Subject: Six-legged scout for crater trials

Hello,

Our planetary robotics group needs a six-legged walking robot. A carrier rover sets it down at a crater rim; it climbs in on its own and surveys places that wheels can't reach. We need one machine this year, for trials on Earth in dry, abrasive dust.

It may weigh 30 kg at most. It must carry 10 kg on its back, including on 20° slopes, and cross the edge between level ground and slope. Without payload it should walk at 0.1 m/s on the level, for one hour at an average of 100 W. While walking it must step over 25 mm stones and pass a gap 1.2 m wide. We need to know how each leg is loaded, and on which side each foot touches the ground.

The carrier's latch takes four posts on its back, at 56 x 22 mm centres. Each is 12 mm across and 14 mm high, with a 9 mm neck from 2 to 5 mm above the deck and a taper to 5 mm at the top. Power and data pass between the posts, at 44.4 V nominal. A stop button must stay within reach while the latch is on. After a stop the body may sink, but no faster than 50 mm/s.

We use a C-mount camera (28 x 28 x 32 mm), a laser scanner (50 x 50 x 70 mm) and a Pico-ITX computer (100 x 72 mm). Camera and scanner must look 25° to either side, 25° up and 10° down.

A failed joint must be replaceable at camp without cutting wires.

We know you as a prototype workshop with sheet-metal, casting, moulding, machining, printing, welding and electronics suppliers within reach, besides the usual catalogue houses.

Kind regards,
Field Robotics Group

# The design

**What the crater asks of a leg**

1. **Loads.** I design for 27 kg, or 37 kg with payload. On six feet that is 37 × 9.81 / 6 = 60 N a foot. In a tripod, the single middle foot stands 382 mm from the centre line and the other two 301 mm, so it takes 301 / 683 = 44% of the weight: 117 N without payload, 160 N with it.

2. **Four driven joints a leg.** Three would place a foot. On a 20° slope, however, feet that stay plumb under the front hips must shift by 275 × tan 20° = 100 mm, as much as a whole step. A first joint that tilts the leg fore and aft makes this shift and leaves the stride to the others. Swing, lift and knee follow.

3. **A jointed trunk.** The front feet stand 466 mm ahead of the middle ones. With a rigid trunk, ground that starts to rise by 20° at the middle feet comes up 170 mm under the front feet. Only 12 mm would be left between lift axis and foot centre. A torso joint, 40° up and 25° down, keeps the front legs near their working height.

4. **Stance.** Thigh and shank measure 216 and 310 mm, with 330 mm for the middle shanks because those hips sit higher. The feet stand 130 mm outside the swing axes. For a middle leg this gives levers of about 96 mm at the lift joint and 93 mm at the knee, so the two share the load. A wider stance would be steadier but ask more torque.

**One joint, twenty-five times**

5. **Drive.** All 24 leg joints are one module, 64 mm across and 104 mm long. A frameless motor gives 0.28 N m; a 100:1 strain wave gear makes that 28 N m before friction, which is also the gear's repeatable peak. The gear's average limit is 11 N m.

| Case, middle lift joint | Working | Torque |
|---|---|---|
| Six feet, payload | 60 N × 0.096 m | 6 N m |
| Tripod, no payload | 117 N × 0.096 m | 11 N m |
| Tripod, payload | 160 N × 0.096 m | 15 N m |

The last case is too much to repeat all day. With payload, and on slopes, the robot therefore lifts one leg at a time. I estimate 9.7 N m for the worst joint on the level and 12.3 N m at 25°, with a cube mean of 8 N m.

6. **Output bearing.** The foot's plane lies 48 mm beyond the lift joint's bearing, so 117 N tilts it with 5.6 N m. One crossed roller ring, 25 x 41 x 8, takes this; ball bearings would need a spaced pair. The shank lies only 5 mm from the knee's bearing plane.

7. **No leg brakes.** At 120 g each, 24 brakes add 2.9 kg and bring the robot to 30.0 kg, before the longer housings. The motors hold the stance, and after a stop the driver boards short the windings. Only the torso has a brake: with both front feet raised, about 8.3 kg × 9.81 × 0.24 m = 20 N m hangs on it. That is under the brake's 0.28 × 100 = 28 N m but above the 11 N m average.

**Links, shank and foot**

8. **Links.** Links between two joints grip a 22 mm tongue on one housing and the output face or lugs of the other. They are aluminium 7075-T6. At the thigh's weakest section, the plug bay, 28 N m bends it at about 33 MPa.

9. **Spring shank.** A rigid shank would send each footfall into the gear. A coil spring of 2.6 mm wire gives 40 mm of travel, from 14 to 285 N at about 6.8 N/mm. A standing foot's 44 N already moves it by some 4 mm. A square tube inside stops the foot turning and carries its wires. PTFE bushes slide without grease, which would hold dust.

10. **Sensing.** Each leg stands on a six-axis force cell: a stainless steel 420 ring, three gauged beams and a hub. The rubber sole has four sealed cells, each over a pressure sensor, and these show the side of contact.

**Trunk and head**

11. **Frame.** Two side frames and two bulkheads, all 8 mm plate, form a box with the floor tray and the coupling plate. Keels carry the front and rear hips. Their 15 mm spines resist the twist of a leg that stands alone. The torso output has a second bearing in the left frame.

12. **Head.** Two bus servos pan and pitch the sensors. Neck and head, about 0.7 kg at 0.11 m, ask 0.8 N m; the servo is rated at 1 N m.

13. **Back coupling.** The posts lie ahead of the stop button, so a latch that stays ahead of it leaves it free. In lifting, the posts carry 265 / 4 = 66 N each on average. I estimate the mass centre some 40 mm ahead of their middle, which adds 265 × 40 / (2 × 22) = 240 N to each front post. The hatch comes off for docking or payload.

**Power and wiring**

14. **Supply.** A 44.4 V, 2.9 Ah pack holds 129 Wh. Lithium cells should keep a fifth, so an hour at 100 W takes at least 100 / (0.8 × 44.4) = 2.82 Ah; 2.4 Ah would last only 0.85 h. The rear legs' looms pass close above the pack, so it is wide rather than high and stands 2 mm deep in the floor tray's opening. The stop button's two contacts open two transistors in series, half a second after they warn the controller. The joints' logic lives on at 12 V.

15. **Looms inside the joints.** Outside cables would snag on rock. Each leg's two power wires and four twisted pairs run through 8.2 mm hollow shafts. Each module keeps its own loom as a tail with a plug, and the plug passes through the next link. A module thus comes off by unplugging.

**Making one robot**

- Structural aluminium: milled or turned, with no tooling to pay off. In the motor housing and the end shield, the bearing seat is turned in one chucking with the bore or spigot that centres it. Pockets get radii that an end mill can cut.
- Flat aluminium lids and covers: laser-cut.
- Body covers: sintered PA12, painted, with melted-in inserts where screws enter plastic.
- Hollow shafts and docking pins: turned stainless steel 303.
- Soles: rubber, pressed in two-part moulds that part at the ball's equator.
- Bought: motors, gears, bearings, seals, brake, servos, sensors, computer, battery, radio and standard fasteners.

**Order of assembly**

1. Build the modules as far as their open board stacks, with looms threaded.
2. Join modules and links into legs; plug in, seal the looms and close the caps.
3. Fit boards and battery straps to the tray, then the tail and the torso drive with the front frame.
4. Add the side frames. The left one finds its place on the torso's second bearing and is then dowelled.
5. Fit coupling plate and force cells, front and rear legs, side shells, then middle legs and head.
6. Close the covers. The battery goes in last, through a belly door with four screws.

**Check against the brief**

The model that follows doesn't yet contain the two changes called for below, for the computer's heat and for the motors' braking; both hold up its release, as do the power budget, your latch's outline and the looms' twist.

- Mass 30 kg: met, 27 kg.
- Payload 10 kg: met on the level by estimate, 9.7 against 11 N m, one leg at a time and with the feet drawn in. With its legs spread wide the robot carries no payload.
- 20° slope with payload: joint peaks pass 11 N m, but the mean stays below; grip to be tested.
- Edge of the slope: torso range met, 25° down and 40° up against 20°; to be tested on loose ground.
- 0.1 m/s: a 100 mm step may take 1 s and the planned swing takes 0.5 s; to be tested. With payload it walks at about 0.04 m/s.
- One hour: not shown. 0.8 × 129 Wh / 100 W = 1.03 h, with a fifth left in the cells, but walking at about 2 A takes 89 W and the electronics some 15 W: 104 W before losses, or 0.99 h. The power budget must be settled before release, by a lower draw or a larger pack; then to be tested.
- 25 mm stones: height met by estimate. Feet lift 50 mm, and at 160 N a spring takes back (160 − 14) / 6.8 = 21 mm, which leaves 29 mm at the top of the step. A swing path that keeps the 46 mm wide foot clear across a whole stone is still to be worked out.
- 1.2 m gap: met, about 1.05 m at most over the knees.
- Camera, scanner and computer: room provided; the screw patterns of camera and scanner are still to be checked.
- View: met, 30° aside, 30° up, 12° down. At the lower corners the head clears the front hips by only about 5 mm.
- Latch posts: met, 12 mm across and 14 mm high at 56 x 22 mm centres, with a 9 mm neck from 2 to 5 mm and 5 mm tops, and with the power and data contacts between them. I need your latch's outline before release: the lid's edge is only 4 mm ahead of the posts and the stop button 3.5 mm behind them, and whichever is in the latch's way must move.
- Stop button within reach: to be tested with the carrier's latch, as the button starts only 3.5 mm behind the posts.
- Sinking after a stop: 40 mm/s estimated with the stop button; to be tested. Missed if the main switch is opened while the robot stands, as the last weak spot tells.
- Leg and foot sensing: provided; calibration to be tested.
- Joint exchange without cutting: met for legs and torso. The two head servos share one plug, so they are exchanged as a pair.
- Dust: the joints have O-rings, X-rings and loom seals, to be tested. The spring shanks have only their PTFE bushes; unless a wear test in dust clears these, each needs a wiper. In the trunk this is missed: the front body has open air holes for the computer. These must be closed and the computer's heat led out through a finned aluminium plate in the cover, not into the front keel, where it would falsify the force cells' readings. Still to be worked out are the fins' area for its 8 W, the heat's way into a cover that comes off, and the seal round the plate. The computer's temperature is then to be tested. The trunk's boards are coated against dust from the covers' gaps, with their sockets masked.

**Weak spot still open:** a full turn of a joint twists its loom almost to the wires' limit, 3850° against 3950° a metre, though walking uses far less. Before release the joints' range must be narrowed, or the loom proved by a life test at full twist.

**Weak spot I don't accept:** the main switch also removes the legs' electrical braking, so the robot must lie down first. If someone forgets, up to 37 kg drops: each driver board needs a normally closed switch that shorts its motor without any supply, and room for it has to be found.

design.py (build123d, millimetres) builds the pieces and their assembly, and ends with product, the parts list, where each made piece names the folder of its shop programs. Its other words: bodies: what moves as one, the first standing still; joins: how the copies of a body hold; joints: a tree, each at 0 in the pose drawn; stops: copies that meet at the end of a range; couples: gears, screws, belts and cables; springs: their two ends; order: each copy with the way it comes from, and how far; show: about six seconds of the product at work; carries: the load of its use; yearly: how many are made in a year; spec: the ratings, loads, sizes and flows of such a product; drives: what moves each axis; tools: tool points with their payload; balances: it walks, flies, swims or balances; harnesses: wires and cables with their ends, holds and runs, cut to length. Part 1 of 5:

FILE: design.py
"""Six-legged crater scout: 24 leg modules, a torso drive and a two-axis sensor head."""

import functools
import math
from collections import defaultdict
from typing import NamedTuple

from build123d import *


class Holes(NamedTuple):
    """A set of like holes: their mouths, the way they run into the piece, and their sizes."""
    spots: list
    way: tuple
    d: float
    depth: float
    thread: float = 0  # tapped so deep; d is then the thread's size
    seat: tuple = (0, 0)  # counterbore: diameter, depth
    sink: float = 0  # diameter of a 90 degree countersink
    blind: bool = False  # it ends in the drill's point


def polar(r, degrees, *z):
    return (r * math.cos(math.radians(degrees)), r * math.sin(math.radians(degrees)), *z)


def around(r, count, z, first=0):
    return [polar(r, first + k * 360 / count, z) for k in range(count)]


def both_sides(half, spots, *sizes, **more):
    """Holes that run in from y = half and y = -half, at these (x, z)."""
    return [Holes([(x, s * half, z) for x, z in spots], (0, -s, 0), *sizes, **more) for s in (1, -1)]


def radial(r, z, angles, *sizes, **more):
    return [Holes([polar(r, a, z)], polar(-1, a, 0), *sizes, **more) for a in angles]


PX, NX, PY, NY, PZ, NZ = (1, 0, 0), (-1, 0, 0), (0, 1, 0), (0, -1, 0), (0, 0, 1), (0, 0, -1)
PITCH = {2: 0.4, 2.5: 0.45, 3: 0.5, 4: 0.7, 6: 1}
LEAD = 0.4  # lead-in chamfer of bores, spigots and shaft ends
SLIP = 0.01  # play a side of a centring spigot
BOND = 0.03  # glue gap a side
RETAIN = 0.012  # gap a side for retaining compound
TIGHT = 0.005  # interference a side of a ball bearing's seat
PRESS = 0.03  # interference a side in the wave generator's H7 bore
PIN = 3  # ISO 2338 dowels, in reamed holes

# ---- Skeleton. The robot faces -y; its left side is +x.
HIPS = {"front": (171, -426, 298), "middle": (252, 0, 328), "rear": (171, 264, 276)}  # where J1 crosses J2, left side
THIGH = 216  # J3 to J4
SHANK = {"front": 310, "middle": 330, "rear": 310}  # J4 to the centre of the foot
STROKE = 40  # of the shank's spring
TORSO = (-186, 300)  # y, z of the torso's pitch axis
NECK = (-440, 352)  # y, z of the head's pitch axis
PAN_Y = -512  # the head's upright axis
# Angle of each module's lugs from its tongue, J1 to J4. J3 is then trimmed until the foot rests on the floor.
POSE = {
    ("front", "left"): (88, -45, -57, 66),
    ("front", "right"): (-89, -110, -59, 79),
    ("middle", "left"): (86, -93, -61, 75),
    ("middle", "right"): (-96, 83, 58, -74),
    ("rear", "left"): (-100, -142, -43, 51),
    ("rear", "right"): (87, 132, 52, -68),
}

LEG_RANGE = (-360, 360)  # a joint's own links pass each other, and its loom sets the limit; the controller keeps a leg off the body and off its neighbours
TORSO_RANGE = (-40, 25)

# ---- Joint module. z runs from the cap (0) to the output face; the tongue, which a link grips, points to +x.
# A turned outline is a list of (radius, z) or (radius, z, chamfer).
MODULE_R, BODY_R, WAIST_R, GEAR_R, DRUM_R = 32, 31, 27, 28.5, 26
CAP_END, FLANGE_END, SPLIT, GEAR_END, DRUM_START, OUTPUT = 28, 31, 50, 62, 66, 100
MOUNT = 48  # z of the link's centre line on the tongue
TONGUE_HALF, TONGUE_TOP, TONGUE_FILLET = 11, 38, 4.2
REACH = 41  # module's axis to the face that carries it
CHEEK_HALF, CHEEK_LOW, CHEEK_PLAY = 15, 32.3, 0.03
CROSS_X, CROSS_STEP = 35, 9.5  # screws through a link's cheeks into the tongue
BRAKE_ROOM, STUD = 16, 6  # the torso module is so much longer behind its motor; thread of the standoffs there

CAP_TOP, CAP_BORE = 2, 30.8
CAP_BOSS, CAP_NUB = (-19, 13, 3.5), (-12.8, 3, 2.2)  # x, diameter, height; the nub on its side: x, diameter, blend
CAP_SLOT, CAP_SLOT_DEPTH, CAP_SLOT_PITCH, CAP_FIELD = 1.5, 0.8, 3, 29.5
CAP_BANDS = [(18, 28), (1, 16), (-11, -1), (-28, -13)]  # x from, to of the rows of cooling slots
CAP_SCREW_R = 28.3
WINDOW = (21, 3, 19)  # status lamp window on -y: length, width, z

BACK_FACE, STATOR_R, STACK, WINDING = 24, 25, (33, 41), (29, 45)
WINDING_R, GAP_R, ROTOR_R, ROTOR_BORE, ROTOR = (18.8, 23.2), 17.5, 16.9, 13, (32, 42)
REAR_BEARING, FRONT_BEARING = 25.5, 42.5  # z of the two 6802 rotor bearings
B6802, B6801 = (15, 24, 5), (12, 21, 5)
WAVE_WASHER, WASHER_GAP = (20, 23.7, 0.7), 0.5  # bore, outside, free height; squeezed into this gap
WALL, REGISTER_R, HUB_R, LIP_R = (46, 48.5), 26, 14, 10.8  # wall between motor and gear
SPLINE, SPLINE_R, SPLINE_PCD, PITCH_R = (52, 58), 25, 44, 17.8  # size 14 strain wave set
CUP_BOSS, CUP_BOSS_R, CUP_BORE, CUP_PCD, WAVE_BORE = (73.5, 76.5), 11.5, 5.5, 17, 6.75
ROLLER, ROLLER_Z = (25, 41, 8), 84  # crossed roller bearing at the output
HUB_END, ROLLER_END = ROLLER_Z + ROLLER[2] / 2, ROLLER_Z + ROLLER[2]
NECK_R, NECK_BORE, NECK_END, DRUM_BORE, DRUM_FLOOR = 23, 19, 96.4, 23.5, 97
DRUM_WAY, DRUM_SPIGOT = 4, HUB_END + 0.5  # radius of the loom's way out, reamed H7, which centres the torso's journal; z of the spigot in the bearing
CAP_GROOVE = (30, 25.3, 26.7)  # O-ring 60 x 1: root radius, z from, to
SEAL_GROOVE = (22, 68, 70.4)  # X-ring 44 x 1.8
LOCK_THREAD, LOCK_BORE, LOCK_SLOT = (42, 1), 18, (3, 1.5)  # the ring that clamps that bearing: M42 x 1, radius of its bore, spanner slots
LOCK_RELIEF = (LOCK_THREAD[0] / 2, ROLLER_END - 1, ROLLER_END + 1)
TUBE_R, TUBE_BORE, TUBE_START, TUBE_FLANGE, TUBE_FLANGE_R = 5, 4.1, 22.5, 67, 12.5  # hollow shaft
MAGNET = (7, 2)  # angle sensor's ring: radius, length
WAIST, WAIST_FROM, WAIST_CUTTER = (32, 42), 118, 20  # the waist runs round the back, from this angle
CHANNEL_HALF, CHANNEL_FLOOR = 3.5, 26.2  # the loom's way along the motor housing is open from end to end, and the loom is laid in with its plug on
GROMMET, INLET_SEAL, CLAMP, TIE_MOUNT = 4, 8, 6, (10, 3.5)  # what grips the looms: three lengths, side and height
LOOM_GRIP, LOOM_ARCH = 3, 2.8  # width and height of their opening, for a loom of 3
FEED_PLUG = 4  # the first module of a leg is fed by the channel's end; length of the plug there in the others
NOTCH_COVER, NOTCH_SPOTS = 1, [(x, s * 12.8) for x in (34.6, 39) for s in (-1, 1)]  # the plate that carries that plug: thickness; x, y of its screws
BAND = (30, 96, 1)  # ribbed strip on the waist: angle from, to, thickness
BAND_SCREWS = (35, 40.5)
LUG_TOP, LUG_ROOT, LUG_LEDGE, LEDGE_HALF, LUG_GAP, LUG_LENGTH, LUG_SCREW_X = 30, 25.2, 24, 14, 8, 6.5, 27
LUGS = (72, 83, 94)
FLUTE_D, FLUTE_DEPTH, FLUTE_ROWS = 6, 0.8, [(68, 82), (84, 98)]  # round-bottomed
FLUTES = range(60, 301, 10)

BOARD_R, BOARD_BORE, STACK_R, BOARD_GAP, THIN_BOARD, THICK_BOARD = 30, 5.5, 27.3, 3, 1, 1.6
SENSOR_FACE = 22  # the sensor board lies on the end shield's ears
LOGIC_FACE = SENSOR_FACE - THIN_BOARD - BOARD_GAP
DRIVER_BACK = LOGIC_FACE - THIN_BOARD - BOARD_GAP
NOTCHES, NOTCH_R, NOTCH_WIDTH, SHIELD_NOTCH_R = (0, 120, 240), 22.5, 9, 18  # loom in, motor lead, brake lead
SHIELD_END, EAR = 26.5, (20, 8)  # ear: inner radius, width
BRAKE_R, BRAKE, BRAKE_PCD, BRAKE_STUB = 20.25, (9.5, BACK_FACE), 35, 10
BRAKE_FLAT = (6.8, 23)  # on the torso's rotor shaft, to drive the disc: x, z of its end

CAP_HOLES = Holes(around(CAP_SCREW_R, 2, 0, 90), PZ, 2.2, CAP_TOP)
CAP_DIMPLES = Holes(around(30, 2, 0), PZ, 1.5, 0.8)
CAP_TAPS = Holes(around(CAP_SCREW_R, 2, BACK_FACE, 90), PZ, 2, 7.6, thread=6.7)
STACK_TAPS = Holes(around(STACK_R, 3, BACK_FACE, 60), PZ, 2, 6.2, thread=5.2)
SHIELD_HOLES = Holes(around(STACK_R, 3, SENSOR_FACE, 60), PZ, 2.2, BACK_FACE - SENSOR_FACE)
BRAKE_TAPS = Holes(around(BRAKE_PCD / 2, 3, BACK_FACE, 30), PZ, 2, 2.5, thread=2.5)
BRAKE_HOLES = Holes(around(BRAKE_PCD / 2, 3, BRAKE[0], 30), PZ, 2.2, BRAKE[1] - BRAKE[0], seat=(4.2, 5))
FLANGE_TAPS = Holes(around(GEAR_R, 6, SPLIT, 30), NZ, 2.5, 6.8, thread=5.8)
FLANGE_HOLES = Holes(around(GEAR_R, 6, SPLIT + 3, 30), NZ, 2.7, 3)
SCALLOP = 5.2  # round the heads of those screws
SPLINE_TAPS = Holes(around(SPLINE_PCD / 2, 6, SPLINE[1]), PZ, 3, 5.8, thread=4.8)
SPLINE_HOLES = Holes(around(SPLINE_PCD / 2, 6, SPLINE[0]), PZ, 3.5, SPLINE[1] - SPLINE[0])
# Six M4 and two dowels, the size 14 cup's own pattern, run through drum, hub and cup into the hollow shaft
OUTPUT_HOLES = Holes(around(CUP_PCD / 2, 6, OUTPUT), NZ, 4.3, OUTPUT - DRUM_SPIGOT, seat=(7.2, 4.5))
HUB_HOLES = Holes(around(CUP_PCD / 2, 6, HUB_END), NZ, 4.3, HUB_END - CUP_BOSS[1])
TUBE_TAPS = Holes(around(CUP_PCD / 2, 6, CUP_BOSS[0]), NZ, 4, CUP_BOSS[0] - TUBE_FLANGE, thread=CUP_BOSS[0] - TUBE_FLANGE)
CUP_PIN_SPOTS = [polar(18.5 / 2, a) for a in (30, 210)]
DRUM_PINS = Holes([(*p, DRUM_SPIGOT) for p in CUP_PIN_SPOTS], PZ, PIN, 5.3)
HUB_PINS = Holes([(*p, HUB_END) for p in CUP_PIN_SPOTS], NZ, PIN, HUB_HOLES.depth)
TUBE_PINS = Holes([(*p, CUP_BOSS[0]) for p in CUP_PIN_SPOTS], NZ, PIN + 0.1, TUBE_TAPS.depth)
FACE_SPOTS, FACE_PIN_X = [(x, y) for x in (-12, 12) for y in (-7, 7)], (-14.5, 14.5)  # link screws and dowels in the output face
FACE_TAPS = Holes([(*p, OUTPUT) for p in FACE_SPOTS], NZ, 3, OUTPUT - ROLLER_END, thread=OUTPUT - ROLLER_END)
FACE_PINS = Holes([(x, 0, OUTPUT) for x in FACE_PIN_X], NZ, PIN, 5.5)
LOOM_TIE_R, OUT_ANGLE = 9, 208  # the outgoing loom is tied to the driver board, so that no twist reaches its plug
LOOM_TIE_HOLES = Holes([polar(LOOM_TIE_R + 0.6, OUT_ANGLE + s * 20, 0) for s in (-1, 1)], PZ, 2.2, THICK_BOARD)
MOTOR_CROSS = both_sides(TONGUE_HALF, [(CROSS_X, MOUNT - CROSS_STEP)], 3, TONGUE_HALF - CHANNEL_HALF, thread=TONGUE_HALF - CHANNEL_HALF)
GEAR_CROSS = both_sides(TONGUE_HALF, [(CROSS_X, MOUNT + CROSS_STEP)], 3, 8.5, thread=7)
LUG_TAPS = both_sides(TONGUE_HALF, [(LUG_SCREW_X, z) for z in LUGS], 3, TONGUE_HALF - LUG_GAP / 2, thread=TONGUE_HALF - LUG_GAP / 2)
STEADY = (45.5, (130, 165, 195, 230))  # z and angles of the screws whose heads key J1 into its cradle
STEADY_TAPS = radial(BODY_R, *STEADY, 3, 5.6, thread=4.7)
HOUSING_DIMPLES = radial(MODULE_R, CAP_END + 1.5, (150, 210), 2, 0.6, blind=True) + radial(BODY_R, SPLIT - 2, (84, 96, 264, 276), 1.6, 0.6, blind=True)  # at the cap's seam, and beyond the bands' screws
BAND_TAPS = both_sides(BODY_R, [(0, z) for z in BAND_SCREWS], 2, 4.5, thread=3.7)
BAND_HOLES = both_sides(BODY_R + BAND[2], [(0, z) for z in BAND_SCREWS], 2.3, 2)

CAP_TURNED = [(0, -CAP_BOSS[2]), (MODULE_R, -CAP_BOSS[2]), (MODULE_R, CAP_END), (CAP_BORE, CAP_END, LEAD), (CAP_BORE, CAP_TOP), (0, CAP_TOP)]
MOTOR_TURNED = [
    (STATOR_R + BOND, BACK_FACE, LEAD), (CAP_BORE - BOND, BACK_FACE, LEAD), (CAP_BORE - BOND, CAP_END), (MODULE_R, CAP_END), (MODULE_R, FLANGE_END + 0.5),
    (40, FLANGE_END + 0.5), (40, SPLIT), (REGISTER_R, SPLIT, 0.3), (REGISTER_R, WALL[1]), (LIP_R, WALL[1]), (LIP_R, FRONT_BEARING + B6802[2]),
    (B6802[1] / 2, FRONT_BEARING + B6802[2]), (B6802[1] / 2, FRONT_BEARING, LEAD), (24, FRONT_BEARING), (24, STACK[1]), (STATOR_R + BOND, STACK[1])]
GEAR_TURNED = [
    (SPLINE_R + SLIP, WALL[1] + 0.2, 0.3), (REGISTER_R - SLIP, WALL[1] + 0.2, 0.3), (REGISTER_R - SLIP, SPLIT), (40, SPLIT), (40, GEAR_END),
    (25, GEAR_END), (25, DRUM_START - 0.5), (NECK_R, DRUM_START - 0.5), (NECK_R, NECK_END, LEAD), (ROLLER[1] / 2 + RETAIN, NECK_END, LEAD),
    (ROLLER[1] / 2 + RETAIN, ROLLER_Z), (NECK_BORE, ROLLER_Z), (NECK_BORE, SPLINE[1]), (SPLINE_R + SLIP, SPLINE[1])]
SHIELD_TURNED = [
    (EAR[0] + 0.6, SENSOR_FACE), (BOARD_R, SENSOR_FACE), (BOARD_R, BACK_FACE), (STATOR_R, BACK_FACE), (STATOR_R, SHIELD_END, LEAD),
    (HUB_R, SHIELD_END), (HUB_R, REAR_BEARING + 4.8), (B6802[1] / 2, REAR_BEARING + 4.8, LEAD), (B6802[1] / 2, REAR_BEARING - WASHER_GAP),
    (LIP_R, REAR_BEARING - WASHER_GAP), (LIP_R, BACK_FACE), (EAR[0] + 0.6, BACK_FACE)]
DRUM_TURNED = [
    (DRUM_BORE, DRUM_START, 0.6), (33, DRUM_START), (33, OUTPUT), (DRUM_WAY, OUTPUT, 0.3), (DRUM_WAY, DRUM_SPIGOT), (ROLLER[0] / 2 - SLIP, DRUM_SPIGOT, LEAD),
    (ROLLER[0] / 2 - SLIP, ROLLER_END), (16, ROLLER_END), (16, ROLLER_END + 0.5), (17, ROLLER_END + 0.5), (17, DRUM_FLOOR), (DRUM_BORE, DRUM_FLOOR)]
HUB_TURNED = [
    (CUP_BORE, CUP_BOSS[1], LEAD), (CUP_BOSS_R, CUP_BOSS[1], LEAD), (CUP_BOSS_R, ROLLER_Z - 4), (15, ROLLER_Z - 2), (15, ROLLER_Z),
    (ROLLER[0] / 2 - RETAIN, ROLLER_Z), (ROLLER[0] / 2 - RETAIN, HUB_END, LEAD), (CUP_BORE, HUB_END, LEAD)]
LOCK_TURNED = [(LOCK_BORE, ROLLER_END, 0.3), (LOCK_THREAD[0] / 2, ROLLER_END, 0.6), (LOCK_THREAD[0] / 2, NECK_END), (LOCK_BORE, NECK_END)]


def cap_outline(longer=0):
    return [(r, z + longer * (z == CAP_END), *c) for r, z, *c in CAP_TURNED]


def rotor_shaft_outline(longer=0):
    journal, start = B6802[0] / 2 + TIGHT, REAR_BEARING - longer
    return [
        (CUP_BORE, start), (journal, start, LEAD), (journal, REAR_BEARING + B6802[2]), (8.7, REAR_BEARING + B6802[2]), (8.7, ROTOR[0] - 1),
        (HUB_R, ROTOR[0] - 1), (HUB_R, ROTOR[0]), (ROTOR_BORE - RETAIN, ROTOR[0]), (ROTOR_BORE - RETAIN, ROTOR[1], LEAD), (8.7, ROTOR[1]), (8.7, FRONT_BEARING),
        (journal, FRONT_BEARING), (journal, SPLINE[0], 0.3), (WAVE_BORE + PRESS, SPLINE[0]), (WAVE_BORE + PRESS, SPLINE[1], 0.3), (CUP_BORE, SPLINE[1])]


def hollow_shaft_outline(longer=0):
    start = TUBE_START - longer
    return [
        (TUBE_BORE, start, 0.3), (TUBE_R, start, 0.3), (TUBE_R, TUBE_FLANGE), (TUBE_FLANGE_R, TUBE_FLANGE, LEAD), (TUBE_FLANGE_R, CUP_BOSS[0], LEAD),
        (CUP_BORE - SLIP, CUP_BOSS[0]), (CUP_BORE - SLIP, CUP_BOSS[1] + 3, LEAD), (TUBE_BORE, CUP_BOSS[1] + 3, 0.3)]


# ---- Hip connector and cable duct, in the coordinates of the output that carries them
CONNECTOR_LENGTH, CHEEK_ROUND = 34, 1
LOOM_HOLE, LOOM_WINDOW = 13.5, (14, 7, 2.2)  # a JST PHD 10 plug, 11.8 x 5, passes both: diameter; width, height, corner
CONNECTOR_FLOOR = OUTPUT + REACH - TONGUE_TOP
CONNECTOR_HOLES = Holes([(*p, CONNECTOR_FLOOR) for p in FACE_SPOTS], NZ, 3.2, REACH - TONGUE_TOP, sink=6.8)
CONNECTOR_LOOM = Holes([(0, 0, CONNECTOR_FLOOR)], NZ, LOOM_HOLE, REACH - TONGUE_TOP, sink=LOOM_HOLE + 1)
CONNECTOR_CROSS = both_sides(CHEEK_HALF, [(s * CROSS_STEP, OUTPUT + REACH - CROSS_X) for s in (-1, 1)], 3.2, CHEEK_HALF - TONGUE_HALF)
CONNECTOR_PINS = Holes([(x, 0, CONNECTOR_FLOOR) for x in FACE_PIN_X], NZ, PIN, REACH - TONGUE_TOP)
CONNECTOR_TAPS = Holes([(-CONNECTOR_LENGTH / 2, y, OUTPUT + REACH - x) for x, y in NOTCH_SPOTS], PX, 2, 5.2, thread=4.2)
NOTCH_FACE = MOUNT - CONNECTOR_LENGTH / 2  # z of the link's end on the module that it carries
NOTCH_HOLES = Holes([(*p, NOTCH_FACE - NOTCH_COVER) for p in NOTCH_SPOTS], PZ, 2.2, NOTCH_COVER)
DUCT, DUCT_HALF, DUCT_TOP, DUCT_WAY, DUCT_ROUND, LID = (-16, 27), 12, 108, 13, 3, 2
DUCT_HOLES = Holes([(*p, DUCT_TOP) for p in FACE_SPOTS[:2]], NZ, 3.2, DUCT_TOP - OUTPUT)
DUCT_LID_HOLES = Holes([(*p, DUCT_TOP + LID) for p in FACE_SPOTS[:2]], NZ, 3.3, LID)
HIP_LID_END = 34

# ---- Thigh, in the coordinates of J3's output: x runs to the knee
BEAM_HALF, BEAM_LOW, BEAM_MID = 11, 93, 101  # half width; z of its back, and of the knee's mount
BEAM_WAY, BEAM_CHANNEL = 98.5, 9  # the loom's channel: z of its floor, width
SADDLE_BACK, GUSSET = 35, (74, 62)  # the gusset runs from this z on the saddle to this x on the beam
FORK = THIGH - REACH
THIGH_BAYS, THIGH_BAY, THIGH_SLOT, SLOT_DEPTH = [63 + 18.5 * k for k in range(6)], 15.5, 2, 0.8
GUSSET_SLOTS = [((38, z), (end, z)) for z, end in ((104.5, 59), (100.5, 59), (96.5, 59), (92.5, 56), (88.5, 50), (84.5, 44.5))]
SIDE_SLOTS, BACK_SLOTS = (96.5, 100.5, 104.5), (-7.5, -2.5, 2.5, 7.5)
RAMP_SLOTS = [[(x, y, GUSSET[0] + (BEAM_LOW - GUSSET[0]) * (x - SADDLE_BACK) / (GUSSET[1] - SADDLE_BACK)) for x in (41, 58)] for y in BACK_SLOTS]  # on the gusset's slope
THIGH_LID = 1
THIGH_LID_SPOTS = [(x, y) for x in (43, 80, 117, 154) for y in (-8, 8)]
THIGH_TAPS = Holes([(*p, DUCT_TOP) for p in THIGH_LID_SPOTS], NZ, 2, 6, thread=4.8)
THIGH_LID_HOLES = Holes([(*p, DUCT_TOP + THIGH_LID) for p in THIGH_LID_SPOTS], NZ, 2.2, THIGH_LID)
SADDLE_HOLES = both_sides(CHEEK_HALF, [(LUG_SCREW_X, z) for z in LUGS], 3.2, CHEEK_HALF - TONGUE_HALF)
FORK_HOLES = both_sides(CHEEK_HALF, [(THIGH - CROSS_X, BEAM_MID + s * CROSS_STEP) for s in (-1, 1)], 3.2, CHEEK_HALF - TONGUE_HALF)
FORK_TAPS = CONNECTOR_TAPS._replace(spots=[(THIGH - x, y, BEAM_MID - CONNECTOR_LENGTH / 2) for x, y, _ in NOTCH_HOLES.spots], way=PZ)
CHANNEL_END, PLUG_BAY, FORK_WAY = FORK - 3, 15, 102.2  # the channel ends in a square bay, from which a window at this z leads to the knee

# ---- Shank box and knee cover, in the coordinates of J4's output: x runs to the foot
BOX, BOX_HALF, BOX_ROOM, BOX_FLOOR, BOX_WALL = (19, 88), (22, 17), (33, 85), 68.5, 2.5
SHANK_Z = LUGS[1]
BOX_HOLES = both_sides(BOX_HALF[0], [(LUG_SCREW_X, z) for z in LUGS], 3.2, BOX_HALF[0] - TONGUE_HALF, seat=(6, 5))
BOX_TAPER, BOX_NOTCH = 31, 4  # the sides taper from here on; width of the notches between their screws
BOX_SLOTS, BOX_SIDE_SLOTS, BOX_BACK_SLOTS = (35, 84), [SHANK_Z + 5 * k - 12.5 for k in range(6)], (-12.5, -7.5, -2.5, 2.5, 7.5, 12.5)
COVER_SPOTS = [(x, s * y) for x, y in ((35, 18), (83.5, 13.5)) for s in (-1, 1)]
COVER_TAPS = Holes([(*p, OUTPUT) for p in COVER_SPOTS], NZ, 2.5, 6.5, thread=5)
COVER_HOLES = Holes([(*p, OUTPUT + LID) for p in COVER_SPOTS], NZ, 2.8, LID)
HOOD = (33, 43)  # the cover's hood falls to the box between these x
SHANK_BOARD, SHANK_BOARD_X, SHANK_BOARD_Z = (40, 26), 59, 71.5
SHANK_BOARD_SPOTS = [(-16.5, 10), (16.5, -10)]
SHANK_BOARD_TAPS = Holes([(SHANK_BOARD_X + x, y, DRUM_START) for x, y in SHANK_BOARD_SPOTS], PZ, 2, SHANK_BOARD_Z - DRUM_START, thread=SHANK_BOARD_Z - DRUM_START)

# ---- Spring leg. z runs from the knee's axis down to the foot.
SPIGOT_R, SPIGOT_END = 13.5, 97
LEG_R, NOSE_R, LEG_STEP, LEG_END, LEG_RINGS, LEG_RING = 16, 14, 194, 211, (118, 145, 172), (17.2, 2)
ROD_R, ROD_BORE, PISTON_HEAD, PISTON_R = 9, 7, (179, 192), 12.8
PISTON_NECK = (8.5, 170)  # carries the bush right under its land: radius, z of its end
BUSH_R, BUSH_BARB, BARB_Z = 11, 0.3, LEG_END - 2  # the guide bush hangs on its flange, and a barb keeps it there
RIDER, RIDER_R = (166, PISTON_HEAD[0]), SPIGOT_R - 0.08  # land of the piston's bush, 0.3 MPa at most and 0.6 proud of the head; its end seats the spring
DOWEL, DOWEL_X = (2, 8), -10.8  # keys that bush to the piston
GUIDE, GUIDE_WALL, GUIDE_ROUND, GUIDE_SPAN = 8, 1, 1.4, (90, 144)  # square cable tube, which stops the foot turning
GUIDE_SEAT, GUIDE_WAY = GUIDE + 0.2, GUIDE + 0.3
SPRING = dict(wire=2.6, outer=24, active_coils=7, free_length=71, fitted_length=RIDER[0] - SPIGOT_END)  # 14 to 285 N: a foot bears 45 N in standing, 160 at most in walking
EYE, EYE_Z, EYE_FLOOR = (9, 9, 3), 185.5, 9.2  # optical travel sensor in the piston's head
LEG_SCREW_Z = 92.5
FOOT_R, SOLE_TOP, FOOT_PLATE = 23, -16, 3  # z from the foot's centre
CORE_R, CORE_END, CORE_BORE = 15.5, 2, 9
SOLE_ROOM, SOLE_RIB = (11.5, 6), 2  # the sole's four cells: radius, z of their floor; the ribs between them
FLANGE_TOP = SOLE_TOP - FOOT_PLATE
FLANGE_SIDE, FOOT_SCREW_R, STEM, STEM_BORE, STEM_SCREW_Z = 25, 13, 18, 3, FLANGE_TOP - 9
FOOT_HOLES = Holes(around(FOOT_SCREW_R, 4, FLANGE_TOP), PZ, 2.7, FOOT_PLATE)
FOOT_TAPS = Holes(around(FOOT_SCREW_R, 4, SOLE_TOP), PZ, 2.5, 7.5, thread=6)
COLLAR_R, COLLAR_LENGTH, COLLAR_FLATS, COLLAR_BLOCK = 12, 40, 20, 17  # claw mount of the front feet
CLAW_WASHER, CLAW_KNOB, KNOB_FLUTES = (3.2, 14, 1.5), (3.2, 11, 4), (8, 4.4, 0.6)  # bore, outside, thickness; count, diameter and depth of the flutes
FOOT_BOARD_R = 13
SOLE_SEAM, CLAW_PLUG = (0.3, 1), (9, 0.4, (45, 165, 285))  # bead at the parting line: height, width; the front soles' plugged claw holes: diameter, height, angles
LEG_HOLES = radial(LEG_R, LEG_SCREW_Z, (0, 90, 180, 270), 2.7, LEG_R - SPIGOT_R + 0.5)
LEG_TAPS = radial(SPIGOT_R, LEG_SCREW_Z, (0, 90, 180, 270), 2.5, 7.5, thread=6.3)
STEM_TAPS = radial(ROD_BORE, STEM_SCREW_Z, (45, 225), 3, 4.5, thread=4.5)
ROD_HOLES = radial(ROD_R, STEM_SCREW_Z, (45, 225), 3.2, 2.5)
ROD_DIMPLES = [holes for above in (24, 31) for holes in radial(ROD_R, FLANGE_TOP - above, (45, 165, 285), 2, 0.3, blind=True)]  # on the long piston
COLLAR_HOLES = radial(COLLAR_FLATS / 2, STEM_SCREW_Z, (45, 225), 3.2, 2)
LEG_TURNED = [
    (SPIGOT_R, BOX[1], LEAD), (LEG_R, BOX[1]),
    *[p for z in LEG_RINGS for p in ((LEG_R, z - 1), (LEG_RING[0], z - 1), (LEG_RING[0], z - 1 + LEG_RING[1]), (LEG_R, z - 1 + LEG_RING[1]))],
    (LEG_R, LEG_STEP), (NOSE_R, LEG_STEP + 3), (NOSE_R, LEG_END, 0.8), (BUSH_R + 2 * BUSH_BARB, LEG_END), (BUSH_R + 2 * BUSH_BARB, BARB_Z - 0.1),
    (BUSH_R, BARB_Z - 0.1), (BUSH_R, LEG_STEP), (SPIGOT_R, LEG_STEP)]
BUSH_TURNED = [
    (ROD_R + 0.06, PISTON_HEAD[1], LEAD), (PISTON_R, PISTON_HEAD[1]), (PISTON_R, LEG_STEP), (BUSH_R, LEG_STEP), (BUSH_R, BARB_Z), (BUSH_R + BUSH_BARB, BARB_Z),
    (BUSH_R + BUSH_BARB, BARB_Z + 0.5), (BUSH_R - BUSH_BARB, LEG_END), (ROD_R + 0.06, LEG_END, LEAD)]
MANDREL, MANDREL_R = SPIGOT_END + STROKE, (5.5, 8.5)  # the piston's bush guides the spring and ends the stroke
BUSH_SEAT = (PISTON_NECK[0] - 0.03, PISTON_NECK[1] - 0.2)  # it is pressed over the neck: radius, z of the floor
SLIDER = (MANDREL, MANDREL + 9)  # its square hole
SLIDER_TURNED = [
    (3, MANDREL), (MANDREL_R[1], MANDREL, LEAD), (MANDREL_R[1], RIDER[0]), (RIDER_R, RIDER[0], LEAD), (RIDER_R, RIDER[1], LEAD), (BUSH_SEAT[0], RIDER[1], LEAD),
    BUSH_SEAT, (MANDREL_R[0], BUSH_SEAT[1]), (MANDREL_R[0], SLIDER[1]), (3, SLIDER[1])]
RIDER_HOLE = Holes([(DOWEL_X, 0, RIDER[1])], NZ, DOWEL[0] + 0.1, DOWEL[1] / 2, blind=True)
DOWEL_SEAT = Holes(RIDER_HOLE.spots, PZ, DOWEL[0], 4.5)
FLANGE_TURNED = [(STEM_BORE, FLANGE_TOP - STEM, 1), (ROD_BORE - 0.02, FLANGE_TOP - STEM, LEAD), (ROD_BORE - 0.02, FLANGE_TOP), (16, FLANGE_TOP), (16, SOLE_TOP), (STEM_BORE, SOLE_TOP, 1)]
CORE_TURNED = [(CORE_BORE, SOLE_TOP, LEAD), (CORE_R, SOLE_TOP), (CORE_R, CORE_END, 0.8), (CORE_BORE, CORE_END)]
COLLAR_TURNED = [(ROD_R + 0.03, FLANGE_TOP - COLLAR_LENGTH, LEAD), (COLLAR_R, FLANGE_TOP - COLLAR_LENGTH, LEAD), (COLLAR_R, FLANGE_TOP - COLLAR_BLOCK),
                 (13.5, FLANGE_TOP - COLLAR_BLOCK), (13.5, FLANGE_TOP - 3), (10.4, FLANGE_TOP - 3), (10.4, FLANGE_TOP), (ROD_R + 0.03, FLANGE_TOP, 0.3)]


def piston_outline(shank):
    end = shank + FLANGE_TOP
    return [(ROD_BORE, PISTON_NECK[1], LEAD), (*PISTON_NECK, LEAD), (PISTON_NECK[0], PISTON_HEAD[0]), (PISTON_R, PISTON_HEAD[0], LEAD),
            (PISTON_R, PISTON_HEAD[1], LEAD), (ROD_R, PISTON_HEAD[1]), (ROD_R, end, LEAD), (ROD_BORE, end, LEAD)]


# ---- Hip cradle and force-torque sensor, in the coordinates of J1's housing
CRADLE_R, CRADLE_BORE, CRADLE_BASE, CRADLE_END = 34.5, 33, (-9, -4.5), SPLIT
CRADLE_WING = 20  # beyond this x the wall runs on, and braces the cheeks
RAIL_TOP, CRADLE_RIB, CRADLE_WINDOW, RAIL_WAY, RAIL_LID = 39, (36, 6), (57, 10, 32), (6.5, 34), 1.5  # rib: top, half width; window: width, z from, to
RAIL_SPOTS = [(s * 11, z) for s in (-1, 1) for z in (2, 22)]
RAIL_TAPS = Holes([(RAIL_TOP, *p) for p in RAIL_SPOTS], NX, 2, 5.5, thread=4.3)
RAIL_LID_HOLES = Holes([(RAIL_TOP + RAIL_LID, *p) for p in RAIL_SPOTS], NX, 2.2, RAIL_LID)
SPOT_FACE = (6.5, 1, 0.2)  # flat seats for the cross screws: diameter, start above the cheek, depth in it
CRADLE_CROSS = both_sides(CHEEK_HALF + SPOT_FACE[1], [(CROSS_X, MOUNT + s * CROSS_STEP) for s in (-1, 1)], 3.2, CHEEK_HALF + SPOT_FACE[1] - TONGUE_HALF,
                          seat=(SPOT_FACE[0], sum(SPOT_FACE[1:])))
STEADY_HOLES = radial(CRADLE_R, *STEADY, 5.6, 2.5)
CELL_R, CELL_BORE, CELL_HUB, CELL, CELL_BEAM_BACK, CELL_HUB_BACK = 29, 21, 14, (-26, -10), -18, -19
CELL_NOTCH, CELL_SLOT = 6.5, (6.4, 38)  # lead's way out; slots between the beams: width, half angle
CRADLE_HOLES = Holes(around(9, 3, CRADLE_BASE[1], 0), NZ, 4.2, CRADLE_BASE[1] - CRADLE_BASE[0])
CELL_TAPS = Holes(around(9, 3, CRADLE_BASE[0], 0), NZ, 4, 10, thread=10)
CELL_SCREW_R = 25
CELL_HOLES = Holes(around(CELL_SCREW_R, 6, CELL[1], 20), NZ, 3.2, CELL[1] - CELL[0], seat=(5.8, 3.2))
CELL_PINS = Holes([polar(CELL_SCREW_R, a, CELL[0]) for a in (120, 240)], PZ, PIN, 4.5)  # locate the ring on the frame
CELL_KEY = Holes([(-10, 0, CRADLE_BASE[0])], NZ, PIN, 4.5)  # clocks the cradle on the hub
CELL_BOARD_SPOTS = [(0, 10), (0, -10)]
CELL_BOARD_TAPS = Holes([(*p, CELL_HUB_BACK) for p in CELL_BOARD_SPOTS], PZ, 2, 6, thread=4.8)
CELL_BEAMS, GAUGE_LEADS = (60, 180, 300), [(x, y) for x in (15.4, 17.6) for y in (-1.1, 1.1)]  # the gauges' leads rise through plated holes
GAUGE_HOLES = Holes([tuple(Vector(p).rotate(Axis.Z, a)) for a in CELL_BEAMS for p in GAUGE_LEADS], PZ, 0.5, THIN_BOARD)
CELL_BOARD_R, CELL_PILOT = 19, (4, 1.5)  # the hub's pilot centres the cradle: radius, height
CELL_TURNED = [
    (0, CELL_HUB_BACK), (CELL_BORE, CELL_HUB_BACK), (CELL_BORE, CELL[0], LEAD), (CELL_R, CELL[0], LEAD), (CELL_R, CELL[1], LEAD), (CELL_HUB, CELL[1]), (CELL_HUB, CRADLE_BASE[0]),
    (CELL_PILOT[0] - SLIP, CRADLE_BASE[0]), (CELL_PILOT[0] - SLIP, CRADLE_BASE[0] + CELL_PILOT[1], LEAD), (0, CRADLE_BASE[0] + CELL_PILOT[1])]

# ---- Frames, in the product's coordinates
PLATE, FRAME_IN, FRAME_Y, FRAME_Z, TRAY = 8, 62, (-145, 126), (259, 368), 5
FRAME_OUT = FRAME_IN + PLATE
NOSE_TOP, TAIL_TOP = 330, 350
SIDE_Y = (FRAME_Y[0] - 1, FRAME_Y[1] + 1)
SIDE_OUTLINE = [(SIDE_Y[0], FRAME_Z[0]), (SIDE_Y[1], FRAME_Z[0]), (SIDE_Y[1], TAIL_TOP), (85, FRAME_Z[1]), (-70, FRAME_Z[1]), (SIDE_Y[0], NOSE_TOP)]
SIDE_WINDOWS = [(-83, 304, 76, 56), (69, 310, 70, 64)]  # y, z, length, height
BULKHEAD_SPOTS = {"front": [(FRAME_Y[0] + PLATE / 2, z) for z in (272, 294, 316)], "rear": [(FRAME_Y[1] - PLATE / 2, z) for z in (282, 308, 334)]}
SIDE_HOLES = [Holes([(s * FRAME_OUT, *p) for spots in BULKHEAD_SPOTS.values() for p in spots], (-s, 0, 0), 4.3, PLATE, seat=(7.5, 4)) for s in (1, -1)]
BULKHEAD_TAPS = {end: [Holes([(s * FRAME_IN, *p) for p in spots], (-s, 0, 0), 4, 11.5, thread=9.5) for s in (1, -1)] for end, spots in BULKHEAD_SPOTS.items()}
TRAY_SPOTS, DECK_SPOTS = (-120, -10, 100), (-55, 5, 68)
FRAME_MID = FRAME_IN + PLATE / 2
TRAY_HOLES = Holes([(s * FRAME_MID, y, FRAME_Z[0] - TRAY) for s in (1, -1) for y in TRAY_SPOTS], PZ, 3.2, TRAY, sink=6.8)
DECK_Y, DECK_TOP = (-62, 75), FRAME_Z[1] + PLATE
DECK_HOLES = Holes([(s * FRAME_MID, y, DECK_TOP) for s in (1, -1) for y in DECK_SPOTS], NZ, 3.2, PLATE, seat=(5.8, 4))
TORSO_X = -MOUNT  # x of the torso module's origin; its tongue lies on the robot's centre line
TORSO_TAPS = Holes([(x, FRAME_Y[0], TORSO[1] + z) for x, z in FACE_SPOTS], PY, 3, PLATE, thread=PLATE)
TORSO_PINS = Holes([(x, FRAME_Y[0], TORSO[1]) for x in FACE_PIN_X], PY, PIN, PLATE)
SUPPLY_WAY, NETWORK_WAY = (28, 277), (-20, 277)  # x, z at which the front body's supply and the radio's USB lead leave
TORSO_LOOM = Holes([(0, FRAME_Y[0], TORSO[1])], PY, LOOM_HOLE, PLATE)
SUPPLY_HOLE = Holes([(SUPPLY_WAY[0], FRAME_Y[0], SUPPLY_WAY[1])], PY, 10, PLATE)
NETWORK_HOLE = Holes([(NETWORK_WAY[0], FRAME_Y[0], NETWORK_WAY[1])], PY, 6, PLATE)
TAIL_ROOT = FRAME_Y[1] - 2  # floor of the groove in the rear bulkhead
TAIL_OUTLINE = [(TAIL_ROOT, 262), (220, 262), (245, 245), (283, 245), (296, 262), (296, 296), (285, 310), (226, 310), (TAIL_ROOT, 340)]
TAIL_SPOTS = (272, 292, 312, 330)
TAIL_HOLES = Holes([(0, FRAME_Y[1] - PLATE, z) for z in TAIL_SPOTS], PY, 4.3, PLATE, seat=(7.5, 2))
TAIL_TAPS = Holes([(0, TAIL_ROOT, z) for z in TAIL_SPOTS], PY, 4, 11.5, thread=9.5)
TAIL_WAYS = [(s * 20, 322, 20, 20) for s in (-1, 1)]  # rear legs' looms: x, z, width, height
KEEL_GROOVE, YOKE_LIP = PLATE / 2 + 0.05, 6  # each keel stands in a groove, which takes its twist: half width; depth in the yoke
YOKE_Y, YOKE_X, YOKE_HALF = (-232, -220), (-8, TORSO_X + OUTPUT), 21
KEEL_TOP = 342
KEEL_OUTLINE = [(YOKE_Y[0], 258), (YOKE_Y[0], KEEL_TOP), (-340, KEEL_TOP), (-352, 320), (-385, 320), (-393, 329), (-440, 329), (-457, 312), (-457, 284), (-440, 267), (-352, 267), (-335, 258)]
SPINE = 15  # the keels are so thick where a leg that stands alone twists them
TAIL_SPINE, KEEL_SPINE = ((FRAME_Y[1] + 1, 218), (262, 306)), ((-389, YOKE_Y[0] - YOKE_LIP - 1), (276, 320))  # y and z from, to
KEEL_WAY = (-380, 295, 24, 16)  # the right leg's leads cross here: y, z, length, height
KEEL_SPOTS = (285, 295, 305, 315)
YOKE_HOLES = Holes([(0, YOKE_Y[1], z) for z in KEEL_SPOTS], NY, 4.3, 12, seat=(7.5, 8))
KEEL_TAPS = Holes([(0, YOKE_Y[0], z) for z in KEEL_SPOTS], NY, 4, 11.5, thread=9.5)
YOKE_CROSS = [Holes([(TORSO_X + z, TORSO[0] - LUG_SCREW_X, TORSO[1] + s * CHEEK_HALF) for z in LUGS], (0, 0, -s), 3.2, CHEEK_HALF - TONGUE_HALF) for s in (1, -1)]
JOURNAL_TOP, JOURNAL_WAY, JOURNAL_SEAT = 109.5, (4.4, 107), 111  # torso's counter-journal, in its output's coordinates
JOURNAL_R, JOURNAL_END, JOURNAL_FLANGE_R, JOURNAL_LENGTH = B6801[0] / 2 + TIGHT, JOURNAL_SEAT + B6801[2] - 0.5, 21.5, 36
PILOT_R, PILOT_END = DRUM_WAY - 0.002, OUTPUT - 4  # its pilot is a push fit in the drum, hollow and slit so that it goes on over the loom
JOURNAL_TURNED = [(0, PILOT_END), (PILOT_R, PILOT_END, LEAD), (PILOT_R, OUTPUT), (JOURNAL_FLANGE_R, OUTPUT), (JOURNAL_FLANGE_R, JOURNAL_TOP),
                  (7, JOURNAL_TOP), (7, JOURNAL_SEAT), (JOURNAL_R, JOURNAL_SEAT), (JOURNAL_R, JOURNAL_END, LEAD), (0, JOURNAL_END)]
JOURNAL_LOOM = Holes([(0, 0, PILOT_END)], PZ, 5.5, JOURNAL_WAY[1] - PILOT_END)
JOURNAL_KEY = Holes([(FACE_PIN_X[0], 0, JOURNAL_TOP)], NZ, PIN + 0.1, JOURNAL_TOP - OUTPUT)  # over one of the drum's dowels
# The left frame finds its place on the counter-bearing and is screwed tight. Its dowel holes are then reamed with the bulkhead's; here each has a jig
FRAME_PINS = Holes([(FRAME_OUT, FRAME_Y[0] + PLATE / 2, z) for z in (283, 305)], NX, PIN, PLATE)
BULKHEAD_PINS = Holes([(FRAME_IN, y, z) for _, y, z in FRAME_PINS.spots], NX, PIN, PLATE + 1, blind=True)
JOURNAL_HOLES = Holes([(*p, JOURNAL_TOP) for p in FACE_SPOTS], NZ, 3.2, JOURNAL_TOP - OUTPUT, seat=(5.8, 5))

# ---- Electronics in the bodies
POST = 10  # spacers under the boards
CONTROL_BOARD, CONTROL_AT = (112, 84), (0, -14)
POWER_BOARD, POWER_AT = (112, 66), (0, -97)
FRONT_BOARD, FRONT_AT = (96, 68), (-288, 302)
COMPUTER, DISK, DISK_LEAD_Z = (100, 72), (78, 50, 5), 298  # Pico-ITX; the drive lies under the front board, and its lead crosses the keel
BATTERY, BATTERY_Y, BATTERY_SOCKET = (105, 72, 52), 76, (-38, 3)  # its XT30: x, height
PACK_SINK, STRAP_FOOT = 2, (5.5, 8.5)  # the pack stands so deep in the tray's opening; the straps' screws and the ends of their feet, from the bay's side
BAY, STRAP, STRAP_LIP = (BATTERY[0] + 1, BATTERY[1] + 1), (16, 2), 8  # the pack comes in from below, and two foam pads on the door press it into two straps
DOOR, PAD, PAD_X = (124, 84), (38, 70, 4), 26
PACK_BAND = (12, 1)  # holds the pack to the straps while the door is off: width, thickness
IMU, IMU_AT, RADIO, RADIO_AT = (28, 40, 14), (42, 8), (60, 36, 12), (-38, 8)
STOP_Y, PANEL_NUT, AERIALS, AERIAL_TOP = 5, 3, [(-32, 57), (32, 57)], 477
DOCK_BLOCK, DOCK_AT = (34, 12, 8), (0, -27)  # ahead of the stop button, which a mate leaves free
DOCK_PINS = [(s * 28, DOCK_AT[1] + k * 11) for s in (-1, 1) for k in (-1, 1)]
SWITCH_Y, SWITCH, SWITCH_PLATE, SWITCH_KNOB, SWITCH_ARM = 100, (7, 15, 8), (8, 26, 0.5), (4, 9), (18, 15)  # main switch; the coupling plate's arm: width, reach past it


def corners(size, at=(0, 0), inset=4):
    return [(at[0] + i * (size[0] / 2 - inset), at[1] + j * (size[1] / 2 - inset)) for i in (-1, 1) for j in (-1, 1)]


STRAP_SPOTS = [(s * (BAY[0] / 2 + STRAP_FOOT[0]), BATTERY_Y + k * (BAY[1] / 2 - STRAP[0] / 2 + STRAP[1])) for k in (-1, 1) for s in (-1, 1)]
BELLY_SPOTS = [(30, -60), (30, 22)]
DOOR_SPOTS = corners((DOOR[0], 44), (0, BATTERY_Y), inset=4)
DOOR_HOLES = Holes([(*p, FRAME_Z[0] - TRAY - 3) for p in DOOR_SPOTS], PZ, 3.4, 3)
TRAY_TAPS = Holes([(*p, FRAME_Z[0] - TRAY) for p in corners(CONTROL_BOARD, CONTROL_AT) + corners(POWER_BOARD, POWER_AT) + STRAP_SPOTS + DOOR_SPOTS
                   + [(s * x, y) for x, y in BELLY_SPOTS for s in (-1, 1)]], PZ, 3, TRAY, thread=TRAY)
FRONT_SPOTS, COMPUTER_SPOTS = corners(FRONT_BOARD, FRONT_AT), corners(COMPUTER, FRONT_AT, inset=3)  # Pico-ITX holes, 94 x 66
DISK_SPOTS = [(FRONT_AT[0] + s * 35, FRONT_AT[1]) for s in (-1, 1)]
KEEL_BOARD_TAPS = Holes([(PLATE / 2, *p) for p in FRONT_SPOTS + COMPUTER_SPOTS], NX, 3, PLATE, thread=PLATE)
DISK_TAPS = Holes([(PLATE / 2, *p) for p in DISK_SPOTS], NX, 3, 8.5, thread=7)
IMU_SPOTS = [(IMU_AT[0], IMU_AT[1] + s * (IMU[1] / 2 + 4)) for s in (-1, 1)]
SWITCH_SPOTS = [(0, SWITCH_Y + s * 10.5) for s in (-1, 1)]
RADIO_SPOTS = [(RADIO_AT[0] - 6, RADIO_AT[1] + s * (RADIO[0] / 2 + 4)) for s in (-1, 1)]
DOCK_SPOTS = [(DOCK_AT[0] + s * 13, DOCK_AT[1]) for s in (-1, 1)]

# ---- Sockets of the boards: family, net of each pin, x and y of its middle, the way it faces
VOLTS, DRIVE, UNUSED = 44.4, "+44V", "-"


def loom_nets(port, rail=DRIVE):
    return [rail, "GND", *[f"{port}_{lane}{pole}" for lane in "ABCD" for pole in "PN"]]


def serial_nets(name, rail="+3V3"):
    return [rail, "GND", f"{name}_A", f"{name}_B"]


FOOT_NETS, FRONT_NETS, LINK_NETS = ["+3V3", "GND", "SDA", "SCL"], ["+5V", "GND", "+12V", "GND", DRIVE], [DRIVE, "GND", "GND", "+5V"]
STOP_NETS = ["GND", "PERMIT", *[f"{signal}_{channel}" for channel in "AB" for signal in ("ARM", "RUN", "SEEN")]]
MOTOR_NETS = ["U", "U", "+3V3", "U", "GND", "V", "HALL1", "V", "HALL2", "V", "HALL3", "W", "W", "W"]  # three contacts of 3 A share a phase's 7 A peak

SOCKETS = {
    "Driver board": {
        "J1": ("PHD side", loom_nets("IN"), 12.2, 0, 0), "J2": ("PHD side", loom_nets("OUT"), *polar(21.5, OUT_ANGLE), OUT_ANGLE - 180),
        "J3": ("PHD side", MOTOR_NETS, *polar(12.2, 120), 120), "J4": ("GH side", [DRIVE, "COIL"], 5.5, -20.5, 180)},
    "Shank supply board": {"J1": ("PHD", loom_nets("IN"), -14.5, -1.5, 0), "J2": ("GH", FOOT_NETS, -4, -8, 90)},
    "Foot board": {"J1": ("SH", FOOT_NETS, -2.8, 0, 180), "J2": ("SH", FOOT_NETS, 2.8, 0, 0)},
    "Force board": {"J1": ("GH side", serial_nets("FT"), 0, 0, 0)},
    "Control board": {
        "J1": ("PHD", loom_nets("ML", "V_ML"), 40, 30, 90), "J2": ("PHD", loom_nets("MR", "V_MR"), -40, 30, 90),
        "J3": ("PHD", loom_nets("RL", "V_RL"), 22, 34, 90), "J4": ("PHD", loom_nets("RR", "V_RR"), -22, 34, 90), "J5": ("PHD", loom_nets("TO", "V_TO"), 0, -36, 90),
        "J6": ("GH", serial_nets("FML"), 49, 8, 0), "J7": ("GH", serial_nets("FMR"), -49, 8, 0),
        "J8": ("GH", serial_nets("FRL"), 7, 34, 90), "J9": ("GH", serial_nets("FRR"), -7, 34, 90), "J10": ("VH", LINK_NETS, -34, -34, 90),
        "J11": ("GH", serial_nets("IMU", "AUX5V"), 36, -36, 90), "J12": ("GH", serial_nets("AIR", "AUX5V"), -49, -14, 0), "J13": ("GH", ["DOCK_A", "DOCK_B"], 49, -14, 0),
        "J14": ("PH", STOP_NETS, 21.5, -36, 90)},
    "Power board": {
        "J1": ("XT30", ["GND", "PACK"], -48, 0, 0), "J2": ("VH", LINK_NETS, -34, 24, 90), "J3": ("VH", FRONT_NETS, 33, -5, 90),
        "J4": ("XH", ["FEED_A", "STOP_A", "FEED_B", "STOP_B"], 2, 27, 90), "J5": ("VH", ["CHARGE", "GND"], -48, -16, 0), "J6": ("PH", ["ON", "GND"], -14, 27, 90),
        "J7": ("PH", STOP_NETS, 21.5, 27, 90), "J8": ("XH", ["CHARGE", "GND"], -42, -26, 90)},
    "Front board": {
        "J1": ("PHD", loom_nets("IN", UNUSED), 34, 10, 0), "J2": ("VH", FRONT_NETS, 34, -12, 0),
        "J3": ("PHD", loom_nets("FL", "V_FL"), -34, 10, 0), "J4": ("PHD", loom_nets("FR", "V_FR"), -34, -10, 0),
        "J5": ("GH", serial_nets("FFL"), -34, 23, 0), "J6": ("GH", serial_nets("FFR"), -34, -23, 0),
        "J7": ("XH", ["+5V", "GND", "USB_P", "USB_N", "GND"], 16, 28, 90), "J8": ("XH", ["GND", "HEAD12V", "SERVO"], -12, 28, 90)},
}

# ---- Covers. A faceted body is its outline from the side (y, z), its half section (x, z), and corner facets through three points.
SKIN, HEAD_SKIN, SEAM = 3, 2, 0.3
REAR_HULL = (
    [(-152, 251), (-152, 346), (-114, 375), (-84, 384), (115, 384), (218, 336), (218, 251)],
    [(64, 384), (92, 372), (108, 343), (108, 305), (84, 251)],
    [((56, -84, 384), (46, -114, 375), (85, -86, 369)), ((64, -49, 384), (56, -84, 384), (92, -52, 372)), ((92, -55, 372), (108, -67, 343), (73, -150, 343)),
     ((108, -67, 343), (108, -67, 305), (79, -152, 305)), ((108, -67, 305), (78, -152, 251), (84, -120, 251)), ((64, 96, 384), (52, 115, 384), (92, 84, 372)),
     ((92, 84, 372), (108, 75, 343), (42, 218, 330)), ((108, 75, 343), (108, 75, 305), (48, 218, 305))])
REAR_LID_PLAN, REAR_SEAM = [(67, -149), (86, -86), (91, -52), (91, 72), (31, 222)], 336
REAR_LID_SPOTS = [(60, -136, 346), (82, -44, 366), (82, 74, 366)]  # x, y, z where lid and shell meet
LID_RELIEF = (8, 378.5)  # the recesses on its flanks run on up the slope: length, z of their floor
CHARGE_HOLE = Holes([(-96, -68, 278)], tuple(Vector(54, 0, 24).normalized()), 8.2, SKIN + 1)  # M8 panel socket for the charger, low in the right flank
CHARGE_FRAME, CHARGE_STEM = Location(Plane(CHARGE_HOLE.spots[0], x_dir=PY, z_dir=-Vector(CHARGE_HOLE.way))), 10
AERIAL_SLOT, SWITCH_WINDOW = (12, 8), (8, 19)  # width, length between centres; width, length
HATCH_HULL = ([(-52, 384), (-51, 386), (-35, 398), (48, 398), (69, 386), (70, 384)], [(36, 398), (58, 386), (59, 384)], [])
HATCH_SPOTS = [(s * 51, y) for s in (-1, 1) for y in (-44, 62)]
HATCH_HOLES = Holes([(*p, 393) for p in HATCH_SPOTS], NZ, 3.4, 393 - DECK_TOP, seat=(6.4, 7))
DECK_TAPS = Holes([(*p, DECK_TOP) for p in HATCH_SPOTS + IMU_SPOTS + RADIO_SPOTS + DOCK_SPOTS], NZ, 3, PLATE, thread=PLATE)
SWITCH_TAPS = Holes([(*p, DECK_TOP) for p in SWITCH_SPOTS], NZ, 2, 6.3, thread=5.3)
AERIAL_TAPS = Holes([(*p, DECK_TOP) for p in AERIALS], NZ, 6, PLATE, thread=PLATE)
DOCK_SPIGOT = (8, 3.5)  # diameter, length
DOCK_PIN_SEATS = Holes([(*p, DECK_TOP) for p in DOCK_PINS], NZ, 3.2, PLATE, seat=(DOCK_SPIGOT[0], 4))
DOCK_PIN_HOLES = Holes([(*p, FRAME_Z[1]) for p in DOCK_PINS], PZ, 3.2, 3, sink=6.8)
DOCK_PIN_TAP = Holes([(0, 0, -DOCK_SPIGOT[1])], PZ, 3, 8, thread=6.5)
DOCK_PIN_TURNED = [(0, -DOCK_SPIGOT[1]), (DOCK_SPIGOT[0] / 2 - 0.05, -DOCK_SPIGOT[1], LEAD), (DOCK_SPIGOT[0] / 2 - 0.05, 0), (6, 0), (6, 7), (2.5, 14), (0, 14)]
DOCK_PIN_GROOVE = (4.5, 2, 5)  # the carrier's latch takes hold here
TAIL_HULL = ([(218.5, 250), (218.5, 330), (285, 326), (310, 300), (310, 250)], [(20, 330), (27, 322), (27, 250)], [((27, 300, 300), (27, 300, 250), (18, 310, 250))])
TAIL_COVER_SPOTS = (234, 250)
FRONT_SEAM = 327
FRONT_LID_HULL = (
    [(-360, 300), (-360, 347), (-331, 361), (-283, 376), (-262, 378), (-243, 378), (-200, 348), (-200, 300)],
    [(29, 378), (50, 365), (54, FRONT_SEAM)],
    [((23, -283, 376), (50, -270, 365), (49, -312, 351)), ((22, -318, 365), (50, -305, 353), (38, -360, 345)), ((40, -360, 327), (53, -338, 327), (38, -360, 347)),
     ((26, -243, 378), (50, -255, 365), (44, -205, 348))])
TUB_HULL = (
    [(-338, 255), (-360, 268), (-360, 340), (-190, 340), (-190, 255)],
    [(54, FRONT_SEAM), (67, 300), (67, 286), (48, 255)],
    [((40, -360, 327), (54, -336, 327), (67, -342, 300))])
FRONT_LID_SPOTS = [(35, -338, 347), (39, -246, 362)]  # x, y, z of the screw's seat
FRONT_LID_FORK = (-302, -296)  # y of a rib that straddles the keel
TUB_SPOTS = (-250, -320)
TUB_SIDE, LID_TAB = (-277, 317), (42, 50)  # y, z of the screws in the tub's flanks; x from, to of the lid's tabs behind them
BROW, BROW_HALF = [(-359, 343.5), (-361, 345), (-361, 346), (-359, 347.3)], 36  # ridge over the vents
VENT, VENT_PITCH, VENT_ROWS = 2.2, 4.1, (341, 337, 333)
NECK_HULL = (
    [(-553, 330), (-553, 350), (-530, 369), (-428, 369), (-428, 330)],
    [(16, 369), (35, 348), (35, 330)],
    [((13, -553, 350), (34, -526, 349), (15, -520, 369)), ((13, -553, 350), (34, -526, 349), (13, -553, 330)), ((35, -484, 348), (35, -484, 330), (24, -464, 330))])
NAPE_HULL = ([(-490, 330), (-490, 369), (-446, 369), (-430, 369), (-430, 330)], [(16, 369), (24, 360), (24, 330)], [])
NECK_LOW, NECK_PANE = 340, (18, 54, -490)  # dark pane in its top: width, length, y
PANE_FRAME, NAPE_MARKS = (3.5, 1), (3, 7, -446)  # bevelled frame round it: width, height; two slits behind it: x from, to, y
HEAD_HULL = (
    [(-494, 268), (-494, 338), (-558, 338), (-578, 331), (-594, 319), (-605, 296), (-604, 276), (-578, 256), (-510, 256)],
    [(56, 338), (70, 321), (70, 270), (56, 256)],
    [((17, -605, 296), (70, -558, 321), (70, -556, 270)), ((56, -521, 338), (22, -494, 338), (68, -503, 318)), ((56, -558, 338), (63, -566, 330), (70, -556, 321)),
     ((38, -494, 300), (38, -494, 280), (70, -513, 300))])  # the last clears the front hips when the head looks down and aside
SCAN_GAP, HEAD_SEAM = 12, 309
LENS_AT, LENS_R, LENS_Y = (39, 311), 19, (-601, -562)

# ---- Head drive and sensors
SERVO, SERVO_HALF, HORN_R, HORN = (-11, 35), 13, 10, 3  # case from, to along x; its axis is z
SERVO_SPOTS = [(18, 6), (31, -6)]
HORN_SPOTS = [polar(7, a) for a in (45, 135, 225, 315)]
CHEEK, CHEEK_Y = 3, (-500, -454)
CHEEK_SPOTS = [(NECK[0] - x, NECK[1] - y) for x, y in SERVO_SPOTS] + [(PAN_Y + x, NECK[1] + y) for x, y in SERVO_SPOTS]
CLEVIS_IN, CLEVIS_OUT, CLEVIS_FOOT, CLEVIS_WEB, CLEVIS_Z = SERVO_HALF + HORN, 19, 4, (-419, -395), (329, 346)
CLEVIS_HOLES = Holes([(0, y, CLEVIS_Z[1]) for y in (-413, -401)], NZ, 3.2, 17, seat=(5.8, 7))
